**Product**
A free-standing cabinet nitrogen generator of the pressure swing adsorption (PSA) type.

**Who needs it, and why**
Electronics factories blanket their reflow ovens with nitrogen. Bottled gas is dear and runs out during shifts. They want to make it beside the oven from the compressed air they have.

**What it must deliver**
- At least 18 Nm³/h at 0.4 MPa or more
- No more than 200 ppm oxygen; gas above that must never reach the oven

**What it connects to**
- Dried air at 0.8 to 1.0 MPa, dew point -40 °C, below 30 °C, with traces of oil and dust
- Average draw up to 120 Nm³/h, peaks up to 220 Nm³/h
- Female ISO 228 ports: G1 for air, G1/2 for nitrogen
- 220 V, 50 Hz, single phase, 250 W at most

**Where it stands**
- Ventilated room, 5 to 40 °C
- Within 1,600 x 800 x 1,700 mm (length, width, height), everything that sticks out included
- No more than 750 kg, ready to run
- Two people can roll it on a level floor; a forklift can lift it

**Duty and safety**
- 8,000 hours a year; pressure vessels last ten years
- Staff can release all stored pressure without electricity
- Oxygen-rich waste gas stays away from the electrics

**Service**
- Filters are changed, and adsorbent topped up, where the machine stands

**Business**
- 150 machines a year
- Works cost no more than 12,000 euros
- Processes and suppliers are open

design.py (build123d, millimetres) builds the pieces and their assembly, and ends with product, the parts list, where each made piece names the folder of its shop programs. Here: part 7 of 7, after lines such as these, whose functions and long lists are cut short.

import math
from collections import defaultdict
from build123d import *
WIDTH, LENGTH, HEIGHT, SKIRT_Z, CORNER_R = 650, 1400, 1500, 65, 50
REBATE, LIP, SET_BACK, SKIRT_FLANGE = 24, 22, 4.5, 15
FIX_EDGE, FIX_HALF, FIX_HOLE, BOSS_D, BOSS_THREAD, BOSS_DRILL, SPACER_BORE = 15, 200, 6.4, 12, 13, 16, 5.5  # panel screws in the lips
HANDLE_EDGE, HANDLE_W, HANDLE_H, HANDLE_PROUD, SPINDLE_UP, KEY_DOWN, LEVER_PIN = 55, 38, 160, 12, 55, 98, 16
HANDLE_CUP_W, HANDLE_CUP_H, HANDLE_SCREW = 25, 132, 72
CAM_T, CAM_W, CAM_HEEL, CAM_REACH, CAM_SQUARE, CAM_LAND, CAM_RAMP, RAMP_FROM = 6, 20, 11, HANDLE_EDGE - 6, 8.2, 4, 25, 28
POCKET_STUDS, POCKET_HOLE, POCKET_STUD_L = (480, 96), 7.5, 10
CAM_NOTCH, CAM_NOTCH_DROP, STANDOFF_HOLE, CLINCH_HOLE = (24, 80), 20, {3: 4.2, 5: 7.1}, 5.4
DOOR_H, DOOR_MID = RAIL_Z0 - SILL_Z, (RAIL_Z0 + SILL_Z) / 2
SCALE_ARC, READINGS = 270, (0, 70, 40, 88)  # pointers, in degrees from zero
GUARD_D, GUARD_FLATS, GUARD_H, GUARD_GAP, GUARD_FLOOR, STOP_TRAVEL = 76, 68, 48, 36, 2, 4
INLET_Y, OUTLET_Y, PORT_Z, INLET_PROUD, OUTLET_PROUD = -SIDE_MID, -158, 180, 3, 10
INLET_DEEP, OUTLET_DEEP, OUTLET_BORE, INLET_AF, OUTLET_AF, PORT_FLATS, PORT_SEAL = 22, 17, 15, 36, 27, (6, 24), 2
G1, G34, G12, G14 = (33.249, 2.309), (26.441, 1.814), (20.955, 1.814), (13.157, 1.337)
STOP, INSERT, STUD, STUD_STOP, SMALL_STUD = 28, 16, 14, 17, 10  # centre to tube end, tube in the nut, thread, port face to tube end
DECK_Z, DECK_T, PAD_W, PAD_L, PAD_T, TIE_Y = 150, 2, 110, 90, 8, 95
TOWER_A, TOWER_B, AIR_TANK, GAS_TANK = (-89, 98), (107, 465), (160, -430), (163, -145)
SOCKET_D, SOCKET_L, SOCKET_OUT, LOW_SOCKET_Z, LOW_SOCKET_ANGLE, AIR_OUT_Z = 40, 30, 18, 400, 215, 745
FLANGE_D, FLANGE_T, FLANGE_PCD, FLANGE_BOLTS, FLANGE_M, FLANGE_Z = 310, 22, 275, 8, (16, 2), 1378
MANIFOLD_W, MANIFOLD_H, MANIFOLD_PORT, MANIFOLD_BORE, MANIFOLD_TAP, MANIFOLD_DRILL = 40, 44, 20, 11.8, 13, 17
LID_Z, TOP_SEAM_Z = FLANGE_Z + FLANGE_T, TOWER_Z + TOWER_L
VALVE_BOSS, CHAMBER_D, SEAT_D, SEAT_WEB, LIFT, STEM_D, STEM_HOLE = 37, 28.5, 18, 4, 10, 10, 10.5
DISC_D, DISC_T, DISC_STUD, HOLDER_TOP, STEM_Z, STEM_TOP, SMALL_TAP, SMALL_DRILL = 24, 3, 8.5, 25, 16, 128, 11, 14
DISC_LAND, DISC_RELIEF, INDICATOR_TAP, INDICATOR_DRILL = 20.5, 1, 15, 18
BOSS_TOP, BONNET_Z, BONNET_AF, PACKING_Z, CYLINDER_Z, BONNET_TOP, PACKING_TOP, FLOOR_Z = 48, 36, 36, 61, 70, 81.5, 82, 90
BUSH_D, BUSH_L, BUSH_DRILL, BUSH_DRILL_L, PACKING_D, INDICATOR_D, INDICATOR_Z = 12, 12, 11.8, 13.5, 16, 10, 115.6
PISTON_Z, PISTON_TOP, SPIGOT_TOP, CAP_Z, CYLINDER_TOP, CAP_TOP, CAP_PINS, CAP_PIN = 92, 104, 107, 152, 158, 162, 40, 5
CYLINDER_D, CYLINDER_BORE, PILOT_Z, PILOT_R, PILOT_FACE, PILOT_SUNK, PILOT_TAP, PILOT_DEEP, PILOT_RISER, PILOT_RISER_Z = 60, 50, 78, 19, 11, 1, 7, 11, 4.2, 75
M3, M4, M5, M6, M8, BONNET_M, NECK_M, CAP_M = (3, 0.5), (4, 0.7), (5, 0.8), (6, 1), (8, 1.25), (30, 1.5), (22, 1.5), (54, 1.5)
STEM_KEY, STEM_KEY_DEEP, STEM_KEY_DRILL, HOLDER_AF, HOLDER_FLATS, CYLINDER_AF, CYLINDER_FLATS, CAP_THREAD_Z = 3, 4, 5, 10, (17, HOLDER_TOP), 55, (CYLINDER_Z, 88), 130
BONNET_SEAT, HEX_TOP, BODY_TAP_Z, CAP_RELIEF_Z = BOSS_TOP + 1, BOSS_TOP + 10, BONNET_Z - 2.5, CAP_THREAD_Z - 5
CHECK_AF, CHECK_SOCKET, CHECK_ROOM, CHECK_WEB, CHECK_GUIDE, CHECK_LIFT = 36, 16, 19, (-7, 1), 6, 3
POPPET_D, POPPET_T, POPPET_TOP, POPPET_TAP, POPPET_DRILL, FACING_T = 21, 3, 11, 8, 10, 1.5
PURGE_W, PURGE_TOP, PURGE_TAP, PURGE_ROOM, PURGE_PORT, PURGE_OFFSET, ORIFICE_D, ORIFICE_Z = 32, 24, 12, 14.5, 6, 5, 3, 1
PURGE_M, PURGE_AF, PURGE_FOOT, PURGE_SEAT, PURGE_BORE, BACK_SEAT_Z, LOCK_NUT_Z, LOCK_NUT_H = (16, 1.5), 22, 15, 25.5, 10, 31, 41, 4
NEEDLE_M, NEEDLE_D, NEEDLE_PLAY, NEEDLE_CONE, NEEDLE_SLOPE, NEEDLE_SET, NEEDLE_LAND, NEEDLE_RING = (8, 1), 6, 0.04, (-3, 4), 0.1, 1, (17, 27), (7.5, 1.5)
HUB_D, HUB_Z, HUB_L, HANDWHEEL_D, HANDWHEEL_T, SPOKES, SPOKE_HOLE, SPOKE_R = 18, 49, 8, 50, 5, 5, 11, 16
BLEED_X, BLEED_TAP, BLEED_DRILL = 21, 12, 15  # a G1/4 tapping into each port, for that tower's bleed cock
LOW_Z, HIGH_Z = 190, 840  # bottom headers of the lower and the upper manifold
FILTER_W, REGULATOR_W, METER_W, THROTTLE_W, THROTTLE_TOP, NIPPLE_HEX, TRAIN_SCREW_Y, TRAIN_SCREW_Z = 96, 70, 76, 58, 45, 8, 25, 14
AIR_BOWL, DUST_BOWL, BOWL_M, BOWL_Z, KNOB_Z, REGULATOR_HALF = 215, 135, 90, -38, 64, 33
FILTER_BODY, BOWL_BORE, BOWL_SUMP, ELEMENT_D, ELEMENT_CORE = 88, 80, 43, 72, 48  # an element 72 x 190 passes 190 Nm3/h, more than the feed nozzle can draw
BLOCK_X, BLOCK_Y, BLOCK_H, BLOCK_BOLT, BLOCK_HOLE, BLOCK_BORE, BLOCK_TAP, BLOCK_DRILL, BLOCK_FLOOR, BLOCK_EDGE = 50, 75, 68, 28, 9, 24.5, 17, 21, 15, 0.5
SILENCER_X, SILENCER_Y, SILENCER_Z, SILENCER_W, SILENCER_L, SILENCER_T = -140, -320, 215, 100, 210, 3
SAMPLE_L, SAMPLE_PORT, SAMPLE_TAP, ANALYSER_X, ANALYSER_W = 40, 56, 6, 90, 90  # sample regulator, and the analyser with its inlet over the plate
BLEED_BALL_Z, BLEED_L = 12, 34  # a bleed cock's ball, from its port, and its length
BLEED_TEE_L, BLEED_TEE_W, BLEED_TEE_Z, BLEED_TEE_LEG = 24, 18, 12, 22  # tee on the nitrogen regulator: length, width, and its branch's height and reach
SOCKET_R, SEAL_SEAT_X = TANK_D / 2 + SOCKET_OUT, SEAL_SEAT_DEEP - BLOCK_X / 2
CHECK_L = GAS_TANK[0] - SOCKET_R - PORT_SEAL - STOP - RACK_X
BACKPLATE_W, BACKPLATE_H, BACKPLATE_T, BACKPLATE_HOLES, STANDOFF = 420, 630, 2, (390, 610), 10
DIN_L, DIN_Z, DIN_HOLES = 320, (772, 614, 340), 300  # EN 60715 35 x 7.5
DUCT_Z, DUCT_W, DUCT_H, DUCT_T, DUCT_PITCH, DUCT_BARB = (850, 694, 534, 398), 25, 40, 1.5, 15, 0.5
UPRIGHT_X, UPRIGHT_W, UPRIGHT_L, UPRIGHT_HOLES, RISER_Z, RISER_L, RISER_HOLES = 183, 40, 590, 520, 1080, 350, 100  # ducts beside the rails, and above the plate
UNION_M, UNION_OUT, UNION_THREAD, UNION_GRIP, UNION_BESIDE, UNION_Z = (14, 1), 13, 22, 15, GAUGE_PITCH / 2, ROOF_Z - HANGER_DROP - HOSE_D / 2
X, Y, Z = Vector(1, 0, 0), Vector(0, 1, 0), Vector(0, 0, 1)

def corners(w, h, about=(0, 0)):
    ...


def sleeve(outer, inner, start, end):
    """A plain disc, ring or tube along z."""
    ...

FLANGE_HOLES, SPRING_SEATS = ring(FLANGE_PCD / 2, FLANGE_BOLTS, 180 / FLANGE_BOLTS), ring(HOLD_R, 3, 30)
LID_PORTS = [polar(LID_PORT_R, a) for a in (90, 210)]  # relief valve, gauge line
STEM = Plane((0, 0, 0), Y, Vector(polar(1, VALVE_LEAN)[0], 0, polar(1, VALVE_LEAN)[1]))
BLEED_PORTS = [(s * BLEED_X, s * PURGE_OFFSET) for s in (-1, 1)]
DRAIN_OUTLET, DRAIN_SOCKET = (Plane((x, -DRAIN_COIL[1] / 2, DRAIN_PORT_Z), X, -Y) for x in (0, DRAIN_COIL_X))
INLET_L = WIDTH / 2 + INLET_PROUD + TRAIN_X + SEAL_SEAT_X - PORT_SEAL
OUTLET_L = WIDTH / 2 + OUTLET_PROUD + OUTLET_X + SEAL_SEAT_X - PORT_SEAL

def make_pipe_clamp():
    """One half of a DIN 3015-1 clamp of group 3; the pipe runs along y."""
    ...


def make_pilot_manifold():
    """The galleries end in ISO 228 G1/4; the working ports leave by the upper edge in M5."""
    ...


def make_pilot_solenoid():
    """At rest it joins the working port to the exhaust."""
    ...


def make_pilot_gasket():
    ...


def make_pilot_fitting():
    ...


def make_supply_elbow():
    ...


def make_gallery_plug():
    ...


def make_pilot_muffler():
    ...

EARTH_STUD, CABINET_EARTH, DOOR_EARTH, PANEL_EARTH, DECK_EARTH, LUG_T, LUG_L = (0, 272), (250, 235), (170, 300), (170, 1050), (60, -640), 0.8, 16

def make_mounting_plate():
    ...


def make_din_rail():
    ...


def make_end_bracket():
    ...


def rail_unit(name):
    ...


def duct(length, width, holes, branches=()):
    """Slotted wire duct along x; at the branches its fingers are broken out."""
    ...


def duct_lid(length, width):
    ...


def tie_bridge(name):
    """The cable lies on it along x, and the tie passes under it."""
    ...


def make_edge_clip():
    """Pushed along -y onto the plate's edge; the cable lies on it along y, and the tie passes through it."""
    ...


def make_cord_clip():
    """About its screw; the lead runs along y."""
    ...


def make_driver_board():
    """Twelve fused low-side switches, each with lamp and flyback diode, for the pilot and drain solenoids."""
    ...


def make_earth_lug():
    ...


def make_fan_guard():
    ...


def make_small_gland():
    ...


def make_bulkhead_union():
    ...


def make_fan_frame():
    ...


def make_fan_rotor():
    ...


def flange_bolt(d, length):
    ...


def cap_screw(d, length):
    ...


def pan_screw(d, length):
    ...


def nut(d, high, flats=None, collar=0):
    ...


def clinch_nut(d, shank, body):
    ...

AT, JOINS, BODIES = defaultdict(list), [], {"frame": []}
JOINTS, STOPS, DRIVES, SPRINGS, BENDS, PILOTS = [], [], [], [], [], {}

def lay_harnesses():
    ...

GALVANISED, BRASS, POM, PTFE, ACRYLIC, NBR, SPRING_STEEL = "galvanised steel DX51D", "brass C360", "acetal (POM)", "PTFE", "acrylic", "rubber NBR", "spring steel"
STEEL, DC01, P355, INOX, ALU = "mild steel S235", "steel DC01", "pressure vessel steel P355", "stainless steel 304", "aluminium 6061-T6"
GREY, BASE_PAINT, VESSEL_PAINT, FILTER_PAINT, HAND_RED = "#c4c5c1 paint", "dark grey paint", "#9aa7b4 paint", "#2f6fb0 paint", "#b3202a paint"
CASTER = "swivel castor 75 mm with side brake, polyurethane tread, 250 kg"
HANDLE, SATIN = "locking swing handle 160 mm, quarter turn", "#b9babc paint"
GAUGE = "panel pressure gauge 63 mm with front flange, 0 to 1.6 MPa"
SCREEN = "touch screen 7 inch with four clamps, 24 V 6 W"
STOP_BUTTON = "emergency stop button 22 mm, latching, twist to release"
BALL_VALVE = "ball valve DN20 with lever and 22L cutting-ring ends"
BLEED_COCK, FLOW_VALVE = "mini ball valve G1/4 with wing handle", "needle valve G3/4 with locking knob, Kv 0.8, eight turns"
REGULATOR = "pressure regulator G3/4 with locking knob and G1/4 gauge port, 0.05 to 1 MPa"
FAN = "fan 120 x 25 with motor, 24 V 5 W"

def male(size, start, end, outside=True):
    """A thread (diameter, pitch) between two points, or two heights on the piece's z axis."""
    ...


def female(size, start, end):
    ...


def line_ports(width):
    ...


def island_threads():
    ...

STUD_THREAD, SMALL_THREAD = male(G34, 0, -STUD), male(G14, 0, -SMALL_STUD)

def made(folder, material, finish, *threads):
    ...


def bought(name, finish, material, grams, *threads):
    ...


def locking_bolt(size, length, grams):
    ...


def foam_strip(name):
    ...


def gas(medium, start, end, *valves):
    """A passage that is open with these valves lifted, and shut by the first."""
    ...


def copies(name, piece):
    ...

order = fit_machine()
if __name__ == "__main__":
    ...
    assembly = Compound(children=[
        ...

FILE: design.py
        *copies("Pipe clamp", make_pipe_clamp()),  # Pipe clamp
        *copies("Clamp screw", cap_screw(6, 30)),  # Clamp screw
        *copies("Pilot manifold", make_pilot_manifold()),  # Pilot manifold
        *copies("Manifold screw", cap_screw(5, 45)),  # Manifold screw
        *copies("Gallery plug", make_gallery_plug()),  # Gallery plug
        *copies("Pilot muffler", make_pilot_muffler()),  # Pilot muffler
        *copies("Supply elbow", make_supply_elbow()),  # Supply elbow
        *copies("Pilot fitting", make_pilot_fitting()),  # Pilot fitting
        *copies("Pilot gasket", make_pilot_gasket()),  # Pilot gasket
        *copies("Pilot solenoid", make_pilot_solenoid()),  # Pilot solenoid
        *copies("Solenoid screw", pan_screw(3, 20)),  # Solenoid screw
        *copies("Mounting plate", make_mounting_plate()),  # Mounting plate
        *copies("Plate standoff", sleeve(STANDOFF_HOLE[5], 5, 0, STANDOFF)),  # Plate standoff
        *copies("Plate screw", pan_screw(5, 8)),  # Plate screw
        *copies("Earth screw", pan_screw(5, 8)),  # Earth screw
        *copies("Earth lug", make_earth_lug()),  # Earth lug
        *copies("Earth lock washer", sleeve(10, 5.3, 0, LUG_T)),  # Earth lock washer
        *copies("DIN rail", make_din_rail()),  # DIN rail
        *copies("Wire duct", duct(DIN_L, DUCT_W, DIN_HOLES)),  # Wire duct
        *copies("Wire duct lid", duct_lid(DIN_L, DUCT_W)),  # Wire duct lid
        *copies("Upright duct", duct(UPRIGHT_L, UPRIGHT_W, UPRIGHT_HOLES, [z - DOOR_MID for z in DUCT_Z])),  # Upright duct
        *copies("Upright duct lid", duct_lid(UPRIGHT_L, UPRIGHT_W)),  # Upright duct lid
        *copies("Riser duct", duct(RISER_L, UPRIGHT_W, RISER_HOLES)),  # Riser duct
        *copies("Riser duct lid", duct_lid(RISER_L, UPRIGHT_W)),  # Riser duct lid
        *copies("Rail screw", pan_screw(4, 8)),  # Rail screw
        *copies("Isolator", rail_unit("Isolator")),  # Isolator
        *copies("Breaker", rail_unit("Breaker")),  # Breaker
        *copies("Power supply", rail_unit("Power supply")),  # Power supply
        *copies("Stop relay", rail_unit("Stop relay")),  # Stop relay
        *copies("Controller", rail_unit("Controller")),  # Controller
        *copies("Analogue module", rail_unit("Analogue module")),  # Analogue module
        *copies("Terminal strip", rail_unit("Terminal strip")),  # Terminal strip
        *copies("Earth terminals", rail_unit("Earth terminals")),  # Earth terminals
        *copies("Mains terminals", rail_unit("Mains terminals")),  # Mains terminals
        *copies("Fuse terminal", rail_unit("Fuse terminal")),  # Fuse terminal
        *copies("Panel socket", rail_unit("Panel socket")),  # Panel socket
        *copies("End bracket", make_end_bracket()),  # End bracket
        *copies("Driver board", make_driver_board()),  # Driver board
        *copies("Board standoff", sleeve(STANDOFF_HOLE[3], 3, 0, STANDOFF)),  # Board standoff
        *copies("Board screw", pan_screw(3, 6)),  # Board screw
        *copies("Oxygen analyser", rail_unit("Oxygen analyser")),  # Oxygen analyser
        *copies("Earth nut", clinch_nut(5, FIX_HOLE, 8.7)),  # Earth nut
        *copies("Rail nut", clinch_nut(4, CLINCH_HOLE, 7.9)),  # Rail nut
        *copies("Riser nut", clinch_nut(4, CLINCH_HOLE, 7.9)),  # Riser nut
        *copies("Small gland", make_small_gland()),  # Small gland
        *copies("Small gland nut", nut(12, 5, 17)),  # Small gland nut
        *copies("Bulkhead union", make_bulkhead_union()),  # Bulkhead union
        *copies("Union nut", nut(UNION_M[0], 4, 17)),  # Union nut
        *copies("Tie bridge", tie_bridge("Tie bridge")),  # Tie bridge
        *copies("Tall tie bridge", tie_bridge("Tall tie bridge")),  # Tall tie bridge
        *copies("Edge clip", make_edge_clip()),  # Edge clip
        *copies("Cord clip", make_cord_clip()),  # Cord clip
        *copies("Clip screw", flange_bolt(5, 10)),  # Clip screw
        *copies("Fan frame", make_fan_frame()),  # Fan frame
        *copies("Fan rotor", make_fan_rotor()),  # Fan rotor
        *copies("Fan guard", make_fan_guard()),  # Fan guard
        *copies("Fan screw", pan_screw(4, 35)),  # Fan screw
        *copies("Fan nut", nut(4, 3.2, collar=1.8)),  # Fan nut
    ])

    pieces = {
        "Left rail": made("left_rail", STEEL, BASE_PAINT),
        "Right rail": made("right_rail", STEEL, BASE_PAINT),
        "Middle rail": made("middle_rail", STEEL, BASE_PAINT),
        "Cross member": made("cross_member", STEEL, BASE_PAINT),
        "Rail strap": made("rail_strap", STEEL, BASE_PAINT),
        "Fork runner": made("fork_runner", STEEL, BASE_PAINT),
        "Deck": made("deck", STEEL, BASE_PAINT),
        "Side floor seal": made("side_floor_seal", NBR, "black rubber"),
        "End floor seal": made("end_floor_seal", NBR, "black rubber"),
        "Caster pad": made("caster_pad", STEEL, BASE_PAINT),
        "Weld nut M10": bought("weld nut DIN 929 M10", "steel", STEEL, 10, female((10, 1.5), 0, 8)),
        "Weld nut M8": bought("weld nut DIN 929 M8", "steel", STEEL, 6, female((8, 1.25), 0, 6.5)),
        "Caster plate": bought(CASTER, "zinc steel", STEEL, 330),
        "Caster fork": bought(CASTER, "zinc steel", STEEL, 280),
        "Caster wheel": bought(CASTER, "aluminium", "aluminium", 120),
        "Caster tread": bought(CASTER, "black plastic", "cast polyurethane", 75),
        "Caster bolt": locking_bolt(M8, 12, 13),
        "Front left post": made("front_left_post", DC01, GREY),
        "Front right post": made("front_right_post", DC01, GREY),
        "Rear left post": made("rear_left_post", DC01, GREY),
        "Rear right post": made("rear_right_post", DC01, GREY),
        "Front sill": made("front_sill", DC01, GREY),
        "Rear sill": made("rear_sill", DC01, GREY),
        "Left sill": made("left_sill", DC01, GREY),
        "Right sill": made("right_sill", DC01, GREY),
        "Front rail": made("front_rail", DC01, GREY),
        "End header": made("end_header", DC01, GREY),
        "Left header": made("left_header", DC01, GREY),
        "Right header": made("right_header", DC01, GREY),
        "Mullion": made("mullion", DC01, GREY),
        "Right mullion": made("right_mullion", DC01, GREY),
        "Splice plate": made("splice_plate", DC01, GREY),
        "Splice nut": {"bought": "CLINCH M5"},
        "Splice screw": {"bought": "ISO7045 M5x10"},
        "Roof": made("roof", DC01, GREY),
        "Roof rib": made("roof_rib", DC01, GREY),
        "Roof hatch": made("roof_hatch", DC01, GREY),
        "Hatch nut": {"bought": "CLINCH M5"},
        "Hatch screw": {"bought": "ISO7045 M5x10"},
        "Cable hanger": made("cable_hanger", DC01, GREY),
        "Partition": made("partition", DC01, GREY),
        "Body bracket": made("body_bracket", STEEL, GREY),
        "Body bolt": locking_bolt(M8, 20, 15),
        "Front door": made("front_door", DC01, GREY),
        "Left door": made("left_door", DC01, GREY),
        "Right door": made("right_door", DC01, GREY),
        "Side panel": made("side_panel", DC01, GREY),
        "Rear panel": made("rear_panel", DC01, GREY),
        "Instrument panel": made("instrument_panel", DC01, GREY),
        "Panel pin": bought("headed pin ISO 2341-A 5 x 10", GREY, STEEL, 2),
        "Seam pad": made("seam_pad", DC01, GREY),
        "Panel stiffener": made("panel_stiffener", DC01, GREY),
        "Mat pocket": made("mat_pocket", DC01, GREY),
        "Pocket stud": bought("weld stud ISO 13918 PT M5 x 10", GREY, STEEL, 1.5, male(M5, 1, POCKET_STUD_L)),
        "Pocket nut": bought("hexagon flange nut DIN 6923 M5", "zinc steel", STEEL, 2, female(M5, 0, 5)),
        "Intake mat": bought("open-cell filter mat 447 x 130 x 12, 20 pores an inch", "black rubber", "foam", 20),
        "Panel boss": made("panel_boss", STEEL, GREY),
        "Panel spacer": made("panel_spacer", STEEL, GREY),
        "Panel screw": locking_bolt(M5, 10, 3.5),
        "Rear screw": {"bought": "ISO7045 M5x30"},
        "Rear nut": {"bought": "CLINCH M5"},
        "Front seal": foam_strip("Front seal"),
        "Instrument seal": foam_strip("Instrument seal"),
        "Tall seal": foam_strip("Tall seal"),
        "End seal": foam_strip("End seal"),
        "Side seal": foam_strip("Side seal"),
        "Hinge block": made("hinge_block", STEEL, GREY),
        "Hinge washer": made("hinge_washer", BRASS, "brass"),
        "Hinge pin": bought("hardened dowel pin ISO 8734 5 x 40", "steel", "hardened steel", 6),
        "Hinge set screw": {"bought": "ISO4026 M4x6"},
        "Handle housing": bought(HANDLE, SATIN, "zinc", 210, *(female((4, 0.7), (0, s * HANDLE_SCREW - SPINDLE_UP, 0), (0, s * HANDLE_SCREW - SPINDLE_UP, 7)) for s in (-1, 1))),
        "Handle spindle": bought(HANDLE, SATIN, "zinc", 40, female((5, 0.8), 0.2 - REBATE - CAM_T, 11 - REBATE)),
        "Handle lever": bought(HANDLE, SATIN, "zinc", 130),
        "Lock face": bought(HANDLE, "#3d7896 paint", "brass", 3),
        "Handle screw": {"bought": "ISO7045 M4x6"},
        "Latch cam": made("latch_cam", STEEL, "zinc steel"),
        "Cam washer": bought("large washer ISO 7093 M5", "zinc steel", STEEL, 1.5),
        "Label": made("label", ACRYLIC, "#2a5cb0 plastic"),
        "Gauge case": bought(GAUGE, "stainless steel", INOX, 130, female(G14, -34, -23)),
        "Gauge dial": bought(GAUGE, "white paint", "aluminium", 4),
        "Gauge window": bought(GAUGE, "clear", "PC", 6),
        "Gauge pointer": bought(GAUGE, "black paint", "aluminium", 0.3),
        "Gauge screw": {"bought": "ISO7045 M3x8"},
        "Gauge nut": {"bought": "ISO4032 M3"},
        "Screen housing": bought(SCREEN, "#2b2b31 plastic", "ABS", 600),
        "Screen glass": bought(SCREEN, "#8c8e8e plastic", "glass", 80),
        "Screen clamp": bought(SCREEN, "zinc steel", STEEL, 10),
        "Alarm lamp": bought("alarm lamp with buzzer, 22 mm, red, 24 V 0.5 W", "#6a1420 plastic", "PC", 25, male((22, 1.5), 0, -16)),
        "Stop guard": bought("guard for 22 mm emergency stop", "#e88a1e plastic", "PC", 35),
        "Stop body": bought(STOP_BUTTON, "#8c1a1a plastic", "PA6", 20, male((22, 1.5), GUARD_FLOOR, -16)),
        "Stop mushroom": bought(STOP_BUTTON, "#d8282c plastic", "PA6", 15),
        "Stop contacts": bought("clip-on contact block, 2 NC, 24 V 3 A", "black plastic", "PA6", 35),
        "Button nut": bought("panel nut M22 x 1.5", "black plastic", "PA6", 2, female((22, 1.5), 0, 6)),
        "Cable gland": bought("nylon cable gland M16 x 1.5, for 5 to 10 mm", "white plastic", "PA6", 7, male((16, 1.5), 0, -8)),
        "Gland nut": bought("lock nut M16 x 1.5", "white plastic", "PA6", 1, female((16, 1.5), 0, 5)),
        "Port seal": bought("sealing ring DIN 7603 A 27 x 32", "copper", "copper", 4),
        "Air inlet": made("air_inlet", INOX, "stainless steel", STUD_THREAD, female(G1, INLET_L, INLET_L - INLET_DEEP)),
        "Nitrogen outlet": made("nitrogen_outlet", INOX, "stainless steel", STUD_THREAD, female(G12, OUTLET_L, OUTLET_L - OUTLET_DEEP)),
        "Tower shell": made("tower_shell", P355, VESSEL_PAINT),
        "Tower bottom head": made("tower_bottom_head", P355, VESSEL_PAINT),
        "Tower top head": made("tower_top_head", P355, VESSEL_PAINT),
        "Tower neck": made("tower_neck", P355, VESSEL_PAINT),
        "Tower flange": made("tower_flange", P355, VESSEL_PAINT, *(female(FLANGE_M, (*p, FLANGE_T), (*p, 0)) for p in FLANGE_HOLES)),
        "Tower lid": made("tower_lid", P355, VESSEL_PAINT, female(G34, FLANGE_T, 0), *(female(G14, (*p, FLANGE_T), (*p, 0)) for p in LID_PORTS)),
        "Lid ring": {"bought": "ORING 230x5"},
        "Lid bolt": {"bought": "ISO4017 M16x150"},
        "Lid washer": {"bought": "ISO7089 M16"},
        "Lifting lug": made("lifting_lug", STEEL, VESSEL_PAINT),
        "Tower leg": made("tower_leg", STEEL, VESSEL_PAINT),
        "Diffuser": made("diffuser", INOX, "stainless steel"),
        "Ceramic balls": bought("inert ceramic balls 25 mm, 2.8 litres", "white ceramic", "porcelain", 3500),
        "Support ring": made("support_ring", STEEL, "steel"),
        "Support grid": made("support_grid", INOX, "stainless steel"),
        "Lower mesh": bought("woven wire mesh ring 346 x 160, aperture 0.4", "stainless steel", INOX, 110),
        "Cover ledge": made("cover_ledge", STEEL, "steel"),
        "Grid cover": made("grid_cover", STEEL, "steel"),
        "Cover mesh": bought("woven wire mesh disc 180, aperture 0.4", "stainless steel", INOX, 38),
        "Alumina bed": bought("activated alumina beads 3 mm, 4.2 litres", "white ceramic", "alumina", 3100),
        "Lower mat": bought("coir mat disc 390 x 10", "brown felt", "felt", 150),
        "Sieve bed": bought("carbon molecular sieve pellets 1.3 mm, 110 litres at 0.68 kg a litre", "#2a2a2a paint", "carbon granules", 74600),
        "Upper mat": bought("coir mat disc 196 x 10", "brown felt", "felt", 36),
        "Upper mesh": bought("woven wire mesh disc 195, aperture 0.4", "stainless steel", INOX, 45),
        "Press plate": made("press_plate", INOX, "stainless steel"),
        "Spring guide": made("spring_guide", INOX, "stainless steel"),
        "Bed spring": made("bed_spring", SPRING_STEEL, "steel"),
        "Air tank shell": made("air_tank_shell", P355, VESSEL_PAINT),
        "Nitrogen tank shell": made("nitrogen_tank_shell", P355, VESSEL_PAINT),
        "Tank head": made("tank_head", P355, VESSEL_PAINT),
        "Tank leg": made("tank_leg", STEEL, VESSEL_PAINT),
        "Tank manifold": made("tank_manifold", INOX, "stainless steel", STUD_THREAD, female(G14, MANIFOLD_H, MANIFOLD_H - MANIFOLD_TAP),
                              *(female(G14, side * MANIFOLD_W / 2 + Z * MANIFOLD_PORT, side * (MANIFOLD_W / 2 - MANIFOLD_TAP) + Z * MANIFOLD_PORT) for side in (X, -X, Y, -Y))),
        "Vessel socket": made("vessel_socket", P355, VESSEL_PAINT, female(G34, 0, -SOCKET_L)),
        "Vessel foot": made("vessel_foot", STEEL, VESSEL_PAINT),
        "Vessel washer": {"bought": "ISO7089 M10"},
        "Vessel bolt": {"bought": "ISO4017 M10x25"},
        "Relief valve": bought("safety relief valve G1/4, 1.1 MPa, 150 Nm3/h", "brass", "brass", 90, SMALL_THREAD),
        "Pressure transmitter": bought("pressure transmitter G1/4 with M12 connector, 0 to 1.6 MPa, 4-20 mA, 24 V 0.5 W", "stainless steel", INOX, 90, SMALL_THREAD),
        "Pressure switch": bought("low-air pressure switch G1/4 with M12 connector, 0.5 MPa, 24 V 1 A", "brass", "brass", 80, SMALL_THREAD),
        "Push-in fitting": bought("push-in fitting G1/4 for 6 mm tube", "nickel", "brass", 16, SMALL_THREAD),
        "Drain valve": bought("solenoid drain valve G3/4 with M12 connector, 24 V 8 W", "brass", "brass", 420, STUD_THREAD,
                              female(G14, DRAIN_OUTLET.origin, DRAIN_OUTLET.offset(-SMALL_STUD - 1).origin)),
        "Drain plug": bought("hexagon plug G3/4 with captive seal", "brass", "brass", 120, STUD_THREAD),
        "Bleed cock": bought(BLEED_COCK, "nickel", "brass", 55, SMALL_THREAD, female(G14, BLEED_L, BLEED_L - SMALL_STUD - 1)),
        "Bleed handle": bought(BLEED_COCK, HAND_RED, "brass", 12),
        "Bleed muffler": bought("sintered bronze muffler G1/4", "bronze", "brass", 20, SMALL_THREAD),
        "Bleed tee": bought("tee G1/4, one male and two female ends", "nickel", "brass", 95, SMALL_THREAD, female(G14, BLEED_TEE_L, BLEED_TEE_L - SMALL_STUD - 1),
                            female(G14, (BLEED_TEE_LEG, 0, BLEED_TEE_Z), (BLEED_TEE_LEG - SMALL_STUD - 1, 0, BLEED_TEE_Z))),
        "Sample regulator": bought("in-line regulator G1/4, preset to 0.1 MPa", "nickel", "brass", 70, SMALL_THREAD, female(G14, SAMPLE_L, SAMPLE_L - SMALL_STUD - 1)),
        "Drain collector": bought("bulkhead push-in manifold M16, 4 x 6 mm", "black plastic", "PA6", 45, male((16, 1.5), 0, -24)),
        "Valve body": made("valve_body", INOX, "stainless steel", female(BONNET_M, STEM.z_dir * BOSS_TOP, STEM.z_dir * (BODY_TAP_Z))),
        "Valve bonnet": made("valve_bonnet", INOX, "stainless steel", male(BONNET_M, BONNET_SEAT, BONNET_Z), male(NECK_M, CYLINDER_Z, BONNET_TOP)),
        "Valve stem": made("valve_stem", INOX, "stainless steel", male(M6, HOLDER_TOP, STEM_Z), male(M6, SPIGOT_TOP, STEM_TOP)),
        "Disc holder": made("disc_holder", INOX, "stainless steel", male(M5, 0, -DISC_STUD), female(M6, HOLDER_TOP, HOLDER_TOP - SMALL_TAP)),
        "Valve disc": made("valve_disc", PTFE, "white plastic"),
        "Valve cylinder": made("valve_cylinder", ALU, "black anodised aluminium", female(NECK_M, CYLINDER_Z, PACKING_TOP), female(CAP_M, CYLINDER_TOP, CAP_RELIEF_Z),
                               female(M5, (CYLINDER_D / 2 - PILOT_SUNK, 0, PILOT_Z), (CYLINDER_D / 2 - PILOT_TAP, 0, PILOT_Z))),
        "Valve piston": made("valve_piston", ALU, "aluminium"),
        "Valve cap": made("valve_cap", ALU, "black anodised aluminium", male(CAP_M, CYLINDER_TOP, CAP_THREAD_Z)),
        "Valve indicator": made("valve_indicator", POM, "#d8282c plastic", female(M6, INDICATOR_Z, INDICATOR_Z + INDICATOR_TAP)),
        "Valve spring": made("valve_spring", SPRING_STEEL, "steel"),
        "Bonnet seal": bought("sealing ring DIN 7603 A 30 x 36", "copper", "copper", 3),

        "Stem bush": bought("dry-running bronze bush 10 x 12 x 12, PTFE lined", "bronze", "phosphor bronze", 3.5),
        "Packing spring": made("packing_spring", INOX, "stainless steel"),
        "Packing spreader": bought("PTFE male adapter 10 x 16 for V-rings", "white plastic", PTFE, 0.4),
        "Stem packing": bought("FKM V-ring 10 x 16", "black rubber", "rubber FKM", 0.6),
        "Packing backer": bought("PTFE female adapter 10 x 16 for V-rings", "white plastic", PTFE, 0.4),
        "Rod ring": {"bought": "ORING 10x2"},
        "Stem ring": {"bought": "ORING 6x1.5"},
        "Piston ring": {"bought": "ORING 44x3.5"},
        "Disc washer": {"bought": "ISO7089 M5", "finish": "stainless steel"},
        "Disc nut": {"bought": "ISO7040 M5", "finish": "stainless steel"},
        "Piston washer": {"bought": "ISO7089 M6"},
        "Piston nut": {"bought": "ISO7040 M6"},
        "Pilot elbow": bought("swivel push-in elbow M5 for 6 mm tube", "#2a5cb0 plastic", "PA6", 6, male((5, 0.8), 0, -4)),
        "Inlet pipe": made("inlet_pipe", INOX, "stainless steel"),
        "Air tank pipe": made("air_tank_pipe", INOX, "stainless steel"),
        "Feed pipe": made("feed_pipe", INOX, "stainless steel"),
        "Exhaust pipe": made("exhaust_pipe", INOX, "stainless steel"),
        "Vent pipe": made("vent_pipe", INOX, "stainless steel"),
        "Lower pipe A": made("lower_pipe_a", INOX, "stainless steel"),
        "Lower pipe B": made("lower_pipe_b", INOX, "stainless steel"),
        "Upper pipe A": made("upper_pipe_a", INOX, "stainless steel"),
        "Upper pipe B": made("upper_pipe_b", INOX, "stainless steel"),
        "Lid pipe A": made("lid_pipe_a", INOX, "stainless steel"),
        "Lid pipe B": made("lid_pipe_b", INOX, "stainless steel"),
        "Nitrogen pipe": made("nitrogen_pipe", INOX, "stainless steel"),
        "Outlet pipe": made("outlet_pipe", INOX, "stainless steel"),
        "Short stub": made("short_stub", INOX, "stainless steel"),
        "Long stub": made("long_stub", INOX, "stainless steel"),
        "Vent nozzle": made("vent_nozzle", INOX, "stainless steel"),
        "Feed nozzle": made("feed_nozzle", INOX, "stainless steel"),
        "Equaliser nozzle": made("equaliser_nozzle", INOX, "stainless steel"),
        "Union tee": bought("cutting-ring tee ISO 8434-1 22L", "stainless steel", INOX, 400),
        "Union elbow": bought("cutting-ring elbow ISO 8434-1 22L", "stainless steel", INOX, 300),
        "Stud elbow": bought("adjustable cutting-ring stud elbow 22L x G3/4", "stainless steel", INOX, 270, STUD_THREAD),
        "Stud connector": bought("cutting-ring stud connector 22L x G3/4", "stainless steel", INOX, 180, STUD_THREAD),
        "Hex nipple": bought("hexagon nipple G3/4", "stainless steel", INOX, 95, STUD_THREAD, male(G34, NIPPLE_HEX, NIPPLE_HEX + STUD)),
        "Check body": made("check_body", BRASS, "brass", STUD_THREAD, female(G34, CHECK_L, CHECK_L - CHECK_SOCKET)),
        "Check poppet": made("check_poppet", INOX, "stainless steel", female(M3, POPPET_TOP, POPPET_TOP - POPPET_TAP)),
        "Check facing": made("check_facing", NBR, "black rubber"),
        "Check collar": made("check_collar", BRASS, "brass"),
        "Check spring": made("check_spring", INOX, "stainless steel"),
        "Check screw": {"bought": "ISO7045 M3x8", "finish": "stainless steel"},
        "Purge body": made("purge_body", INOX, "stainless steel", female(PURGE_M, PURGE_TOP, PURGE_TOP - PURGE_TAP),
                           *(female(G14, (x, -PURGE_W / 2, z), (x, BLEED_TAP - PURGE_W / 2, z)) for x, z in BLEED_PORTS)),
        "Purge seal": bought("sealing ring DIN 7603 A 16 x 20", "copper", "copper", 1.5),
        "Purge bonnet": made("purge_bonnet", BRASS, "brass", male(PURGE_M, PURGE_SEAT, PURGE_FOOT), female(NEEDLE_M, LOCK_NUT_Z, BACK_SEAT_Z)),
        "Purge needle": made("purge_needle", INOX, "stainless steel", male(NEEDLE_M, NEEDLE_LAND[1], HUB_Z)),
        "Needle ring": {"bought": "ORING 7.5x1.5"},
        "Purge lock nut": {"bought": "ISO4035 M8x1"},
        "Purge handwheel": made("purge_handwheel", ALU, HAND_RED, female(M4, *((d / 2, 0, HUB_Z + HUB_L / 2) for d in (HUB_D, NEEDLE_D)))),
        "Handwheel screw": {"bought": "ISO4026 M4x6"},
        "Ball valve": bought(BALL_VALVE, "stainless steel", INOX, 480),
        "Ball valve lever": bought(BALL_VALVE, HAND_RED, INOX, 110),
        "Filter head": bought("line filter head G3/4, 190 Nm3/h, 1.6 MPa", FILTER_PAINT, "aluminium", 680, *line_ports(FILTER_W), female((BOWL_M, 2), BOWL_Z, -20),
                              *(female((6, 1), (x, y, TRAIN_SCREW_Z), (x, y - math.copysign(10, y), TRAIN_SCREW_Z)) for x, y in corners(2 * TRAIN_SCREW_Y, FILTER_BODY))),
        "Air filter bowl": bought("long filter bowl with float drain", FILTER_PAINT, "aluminium", 750, male((BOWL_M, 2), BOWL_Z, -24)),
        "Dust filter bowl": bought("short filter bowl with hand drain", FILTER_PAINT, "aluminium", 500, male((BOWL_M, 2), BOWL_Z, -24)),
        "Air filter element": bought("push-on filter element 72 x 190, 1 um", "white felt", "felt", 190),
        "Oil filter element": bought("push-on coalescing filter element 72 x 190, 0.01 um", "white felt", "felt", 190),
        "Carbon filter element": bought("push-on activated carbon filter element 72 x 190", "black felt", "felt", 260),
        "Dust filter element": bought("push-on dust element 72 x 110, 1 um", "white felt", "felt", 120),
        "Filter washer": {"bought": "ISO7089 M6"},
        "Filter screw": {"bought": "ISO4017 M6x16"},
        "Regulator": bought(REGULATOR, "aluminium", "aluminium", 570, *line_ports(REGULATOR_W), female(G14, Y * -REGULATOR_HALF, Y * (SMALL_STUD + 1 - REGULATOR_HALF))),
        "Regulator knob": bought(REGULATOR, "black plastic", POM, 30),
        "Flowmeter": bought("thermal mass flowmeter G3/4 with M12 connector, 0 to 30 Nm3/h, 24 V 1 W", "#d9d9d4 plastic", "aluminium", 350, *line_ports(METER_W)),
        "Flow valve": bought(FLOW_VALVE, "nickel", "brass", 520, male(G34, X * -THROTTLE_W / 2, X * -(THROTTLE_W / 2 + STUD)), line_ports(THROTTLE_W)[1]),
        "Flow knob": bought(FLOW_VALVE, "black plastic", POM, 40),
        "Port block": made("port_block", ALU, "aluminium", female(G34, BLOCK_H, BLOCK_H - BLOCK_TAP),
                           female(G34, (SEAL_SEAT_X, 0, PORT_Z - DECK_Z), (BLOCK_TAP - BLOCK_X / 2, 0, PORT_Z - DECK_Z))),
        "Block screw": {"bought": "ISO4762 M8x90"},
        "Inlet block": made("inlet_block", ALU, "aluminium", female(G34, (0, BLOCK_Y / 2, PORT_Z - DECK_Z), (0, BLOCK_Y / 2 - BLOCK_TAP, PORT_Z - DECK_Z)),
                            female(G34, (SEAL_SEAT_X, 0, PORT_Z - DECK_Z), (BLOCK_TAP - BLOCK_X / 2, 0, PORT_Z - DECK_Z))),
        "Inlet screw": {"bought": "ISO4762 M8x70"},
        "Silencer shell": made("silencer_shell", DC01, BASE_PAINT),
        "Silencer inlet end": made("silencer_inlet_end", STEEL, BASE_PAINT),
        "Silencer blind end": made("silencer_blind_end", STEEL, BASE_PAINT),
        "Silencer packing": bought("knitted stainless wool block 97 x 113 x 210, bore 50", "grey felt", INOX, 740),
        "Silencer bolt": locking_bolt(M8, 16, 14),
        "Stand foot": made("stand_foot", STEEL, BASE_PAINT),
        "Stand post": made("stand_post", STEEL, BASE_PAINT),
        "Post plug": bought("ribbed plug for square tube 40 x 40 x 4", "black plastic", "LDPE", 8),
        "Stand arm": made("stand_arm", STEEL, BASE_PAINT),
        "Filter plate": made("filter_plate", STEEL, BASE_PAINT),
        "Product plate": made("product_plate", STEEL, BASE_PAINT),
        "Loom bar": made("loom_bar", STEEL, BASE_PAINT),
        "Tube rail": made("tube_rail", STEEL, BASE_PAINT),
        "Clamp plate": made("clamp_plate", STEEL, BASE_PAINT),
        "Stand bolt": {"bought": "ISO4017 M8x25"},
        "Pipe clamp": bought("pipe clamp half DIN 3015, 22 mm", "#2c7a45 plastic", "PP", 10),
        "Clamp screw": {"bought": "ISO4762 M6x30"},
        "Pilot manifold": made("pilot_manifold", ALU, "aluminium", *island_threads()),
        "Manifold screw": {"bought": "ISO4762 M5x45"},
        "Gallery plug": bought("screw plug DIN 908 G1/4 with captive seal", "zinc steel", STEEL, 14, SMALL_THREAD),
        "Pilot muffler": bought("sintered bronze muffler G1/4", "bronze", "brass", 20, SMALL_THREAD),
        "Supply elbow": bought("swivel push-in elbow G1/4 for 6 mm tube", "nickel", "brass", 28, SMALL_THREAD),
        "Pilot fitting": bought("push-in fitting M5 for 6 mm tube", "nickel", "brass", 6, male(M5, 0, -4)),
        "Pilot gasket": bought("sub-base gasket for a 15 mm pilot valve", "black rubber", NBR, 0.4),
        "Pilot solenoid": bought("3/2 pilot solenoid valve 15 mm with JST XH connector, normally closed, 1 MPa, 24 V 2 W", "black plastic", "PBT-GF30", 45),
        "Solenoid screw": {"bought": "ISO7045 M3x20"},
        "Mounting plate": made("mounting_plate", GALVANISED, "zinc steel"),
        "Plate standoff": {"bought": "STANDOFF M5x10"},
        "Plate screw": {"bought": "ISO7045 M5x8"},
        "Earth screw": {"bought": "ISO7045 M5x8", "finish": "brass"},
        "Earth lug": bought("crimp ring lug M5, 2.5 mm2", "tin", "copper", 1.5),
        "Earth lock washer": bought("toothed lock washer DIN 6798 M5", "zinc steel", STEEL, 0.3),
        "DIN rail": bought("mounting rail EN 60715 35 x 7.5, 320 long", "zinc steel", STEEL, 110),
        "Wire duct": bought("slotted wire duct 25 x 40, 320 long", "grey plastic", "PVC", 50),
        "Wire duct lid": bought("snap-on lid for wire duct 25, 320 long", "grey plastic", "PVC", 22),
        "Upright duct": bought("slotted wire duct 40 x 40, 590 long", "grey plastic", "PVC", 100),
        "Upright duct lid": bought("snap-on lid for wire duct 40, 590 long", "grey plastic", "PVC", 60),
        "Riser duct": bought("slotted wire duct 40 x 40, 350 long", "grey plastic", "PVC", 60),
        "Riser duct lid": bought("snap-on lid for wire duct 40, 350 long", "grey plastic", "PVC", 35),
        "Rail screw": {"bought": "ISO7045 M4x8"},
        "Isolator": bought("clip-on isolator switch, 2 poles, 230 V 16 A", "white plastic", "PA6", 150),
        "Breaker": bought("clip-on circuit breaker C6, 2 poles, 230 V 6 A", "white plastic", "PA6", 220),
        "Power supply": bought("clip-on power supply 230 V to 24 V 100 W", "dark grey plastic", "PC", 270),
        "Stop relay": bought("clip-on safety relay 24 V 2 W, contacts 6 A", "yellow plastic", "PA6", 190),
        "Controller": bought("clip-on PLC, 18 inputs, 14 outputs, RS485 and Ethernet, 24 V 12 W", "dark grey plastic", "PC", 430),
        "Analogue module": bought("clip-on analogue module, 4 inputs 4-20 mA, 24 V 2 W", "dark grey plastic", "PC", 150),
        "Terminal strip": bought("clip-on terminal block, 24 ways, 2.5 mm2, bridged in two groups of 12", "grey plastic", "PA6", 190),
        "Earth terminals": bought("clip-on earth terminal block, 9 ways, 2.5 mm2", "#6fae2e plastic", "PA6", 90),
        "Mains terminals": bought("clip-on terminal block with partitions, 2 ways, 4 mm2, 500 V", "grey plastic", "PA6", 22),
        "Fuse terminal": bought("clip-on fuse terminal with 5 x 20 fuse T 1 A", "black plastic", "PA6", 18),
        "Panel socket": bought("clip-on terminal module with socket, 9 ways, 5.08 pitch", "green plastic", "PA6", 70),
        "End bracket": bought("clip-on end bracket 6 mm for 35 mm rail", "grey plastic", "PA6", 7),
        "Driver board": made("driver_board", "FR4", "green plastic"),
        "Board standoff": {"bought": "STANDOFF M3x10"},
        "Board screw": {"bought": "ISO7045 M3x6"},
        "Oxygen analyser": bought("clip-on zirconia oxygen analyser with sample needle valve, 1 to 1000 ppm, 24 V 10 W", "black paint", "aluminium", 700,
                                  female(M5, *((ANALYSER_W / 2 - deep, 0, SAMPLE_PORT) for deep in (0, SAMPLE_TAP)))),
        "Earth nut": {"bought": "CLINCH M5"},
        "Rail nut": {"bought": "CLINCH M4"},
        "Riser nut": {"bought": "CLINCH M4"},
        "Small gland": bought("nylon cable gland M12 x 1.5, for 3 to 6.5 mm", "white plastic", "PA6", 4, male((12, 1.5), 0, -8)),
        "Small gland nut": bought("lock nut M12 x 1.5", "white plastic", "PA6", 1, female((12, 1.5), 0, 5)),
        "Bulkhead union": bought("push-in bulkhead union M14 x 1 for 6 mm tube", "nickel", "brass", 22, male(UNION_M, 0, -UNION_THREAD)),
        "Union nut": bought("lock nut M14 x 1", "nickel", "brass", 3, female(UNION_M, 0, 4)),
        "Tie bridge": bought("weld-on steel bridge for cable ties, 5 high", GREY, DC01, 4),
        "Tall tie bridge": bought("weld-on steel bridge for cable ties, 15 high", GREY, DC01, 6),
        "Edge clip": bought("edge clip for a cable tie, for 1 to 3 mm sheet", "black plastic", "PA6", 1),
        "Cord clip": bought("nylon P-clip for 8 mm cable, hole for M5", "black plastic", "PA6", 2),
        "Clip screw": locking_bolt(M5, 10, 3.5),
        "Fan frame": bought(FAN, "black plastic", "PBT-GF30", 110),
        "Fan rotor": bought(FAN, "black plastic", "PBT-GF30", 60),
        "Fan guard": bought("finger guard 120 mm", "black plastic", "ABS", 18),
        "Fan screw": {"bought": "ISO7045 M4x35"},
        "Fan nut": {"bought": "ISO10511 M4"},
    }

    shut = dict.fromkeys(["feed A", "product A", "exhaust A", "feed B", "product B", "exhaust B", "lower equaliser", "upper equaliser", "check"], 0)
    working = 0.75 / 1.6 * SCALE_ARC  # pointer at 0.75 MPa
    towers = lambda a, b: {"tower A gauge": a * working - READINGS[1], "tower B gauge": b * working - READINGS[2]}

    product = {
        "name": "Cabinet PSA nitrogen generator",
        "yearly": 150,
        "pieces": pieces,
        "bodies": BODIES,
        "joins": JOINS,
        "joints": JOINTS,
        "stops": STOPS,
        "springs": SPRINGS,
        "bends": BENDS,
        "drives": DRIVES,
        # Mains, 220 V 50 Hz 1 A: gland, clip, mains terminals, isolator, C6 breaker, power supply; finger-safe terminals behind the key-locked front door.
        # Earth: from the earth terminals to deck, cabinet, mounting plate, front door, instrument panel, power supply and 0 V.
        # 24 V 4 A from the power supply, by the terminal strip: controller, analogue module, analyser, screen, stop relay, and by a T 1 A fuse the fan.
        # Stop button: two opening contacts to the stop relay, which feeds the driver board; without it every valve springs shut, and the vessels stay charged.
        # For service they are let down by hand, with the side doors open: each tower, each tank and the line after the nitrogen regulator has a bleed cock with a muffler.
        # The relay reports to the controller, which resets it only on a start from the screen.
        # Driver board, switched by the controller: twelve cores to the ten pilot solenoids (one each and two common), one pair to the drain valve.
        # Inputs: low-air switch to the controller; analyser, transmitter and flowmeter (24 V and 4-20 mA) to the analogue module.
        # Tubes, PA12 6 x 4: air tank to the pilot manifold and on to each valve; gauge lines from air tank, towers and nitrogen regulator; sample at 0.1 MPa;
        # four drains to the collector in the deck. The installer brings the mains lead, by the contact of the room's oxygen monitor, through the gland to the terminals, and a hose to the collector.
        "harnesses": lay_harnesses(),
        "order": order,
        "show": [
            {"move": {"left lever": 30, "front lever": 30, "right lever": 30, "air gauge": working}, "seconds": 0.5},
            {"move": {"left latch": 90, "front latch": 90, "right latch": 90}, "seconds": 0.5},
            {"move": {"left door": 115, "front door": 100, "right door": 100}, "seconds": 1.5},
            {"move": shut | {"feed A": LIFT, "product A": LIFT, "exhaust B": LIFT, "check": CHECK_LIFT, "vent": LIFT, "fan": 720} | towers(1, 0), "seconds": 1.2},
            {"move": shut | {"lower equaliser": LIFT, "upper equaliser": LIFT, "fan": 1080} | towers(0.5, 0.5), "seconds": 0.6},
            {"move": shut | {"feed B": LIFT, "product B": LIFT, "exhaust A": LIFT, "check": CHECK_LIFT, "vent": 0, "delivery": LIFT, "nitrogen gauge": 15, "fan": 1800} | towers(0, 1), "seconds": 1.2},
            {"move": shut | {"lower equaliser": LIFT, "upper equaliser": LIFT, "fan": 2160} | towers(0.5, 0.5), "seconds": 0.6},
        ],
        "spec": {
            "size": [LENGTH + GUARD_H, WIDTH + 2 * 21, HEIGHT + 5],  # over the stop guard, the handles and the hatch's screws
            "grams": 600000,
            "volts": 220, "watts": 200, "bar": 10, "range_c": [5, 40],
            "mates": [["Air inlet-1", "G1"], ["Nitrogen outlet-1", "G1/2"]],
            "wetted": [f"{name}-1" for name in ("Air inlet", "Air tank shell", "Valve body", "Valve disc", "Tower shell", "Nitrogen tank shell", "Nitrogen outlet")],
            "meets": ["dry air", "N2"],
            "loads": [{"in": copy, "bar": 11} for copy in ("Tower shell-1", "Tower shell-2", "Air tank shell-1", "Nitrogen tank shell-1")],
            "flows": [flow for name, centre in (("A", TOWER_A), ("B", TOWER_B)) for flow in (  # between foot and top the gas passes through the porous bed
                gas("air", (10 - WIDTH / 2, INLET_Y, PORT_Z), (*centre, LOW_Z + STOP), f"feed {name}"),
                gas("nitrogen", (*centre, LID_Z + FLANGE_T), (-WIDTH / 2, OUTLET_Y, PORT_Z), "delivery", f"product {name}", "check"),
                gas("air", (*centre, LOW_Z + STOP), (SILENCER_X, SILENCER_Y + SOCKET_OUT, SILENCER_Z), f"exhaust {name}"))],
        },
    }
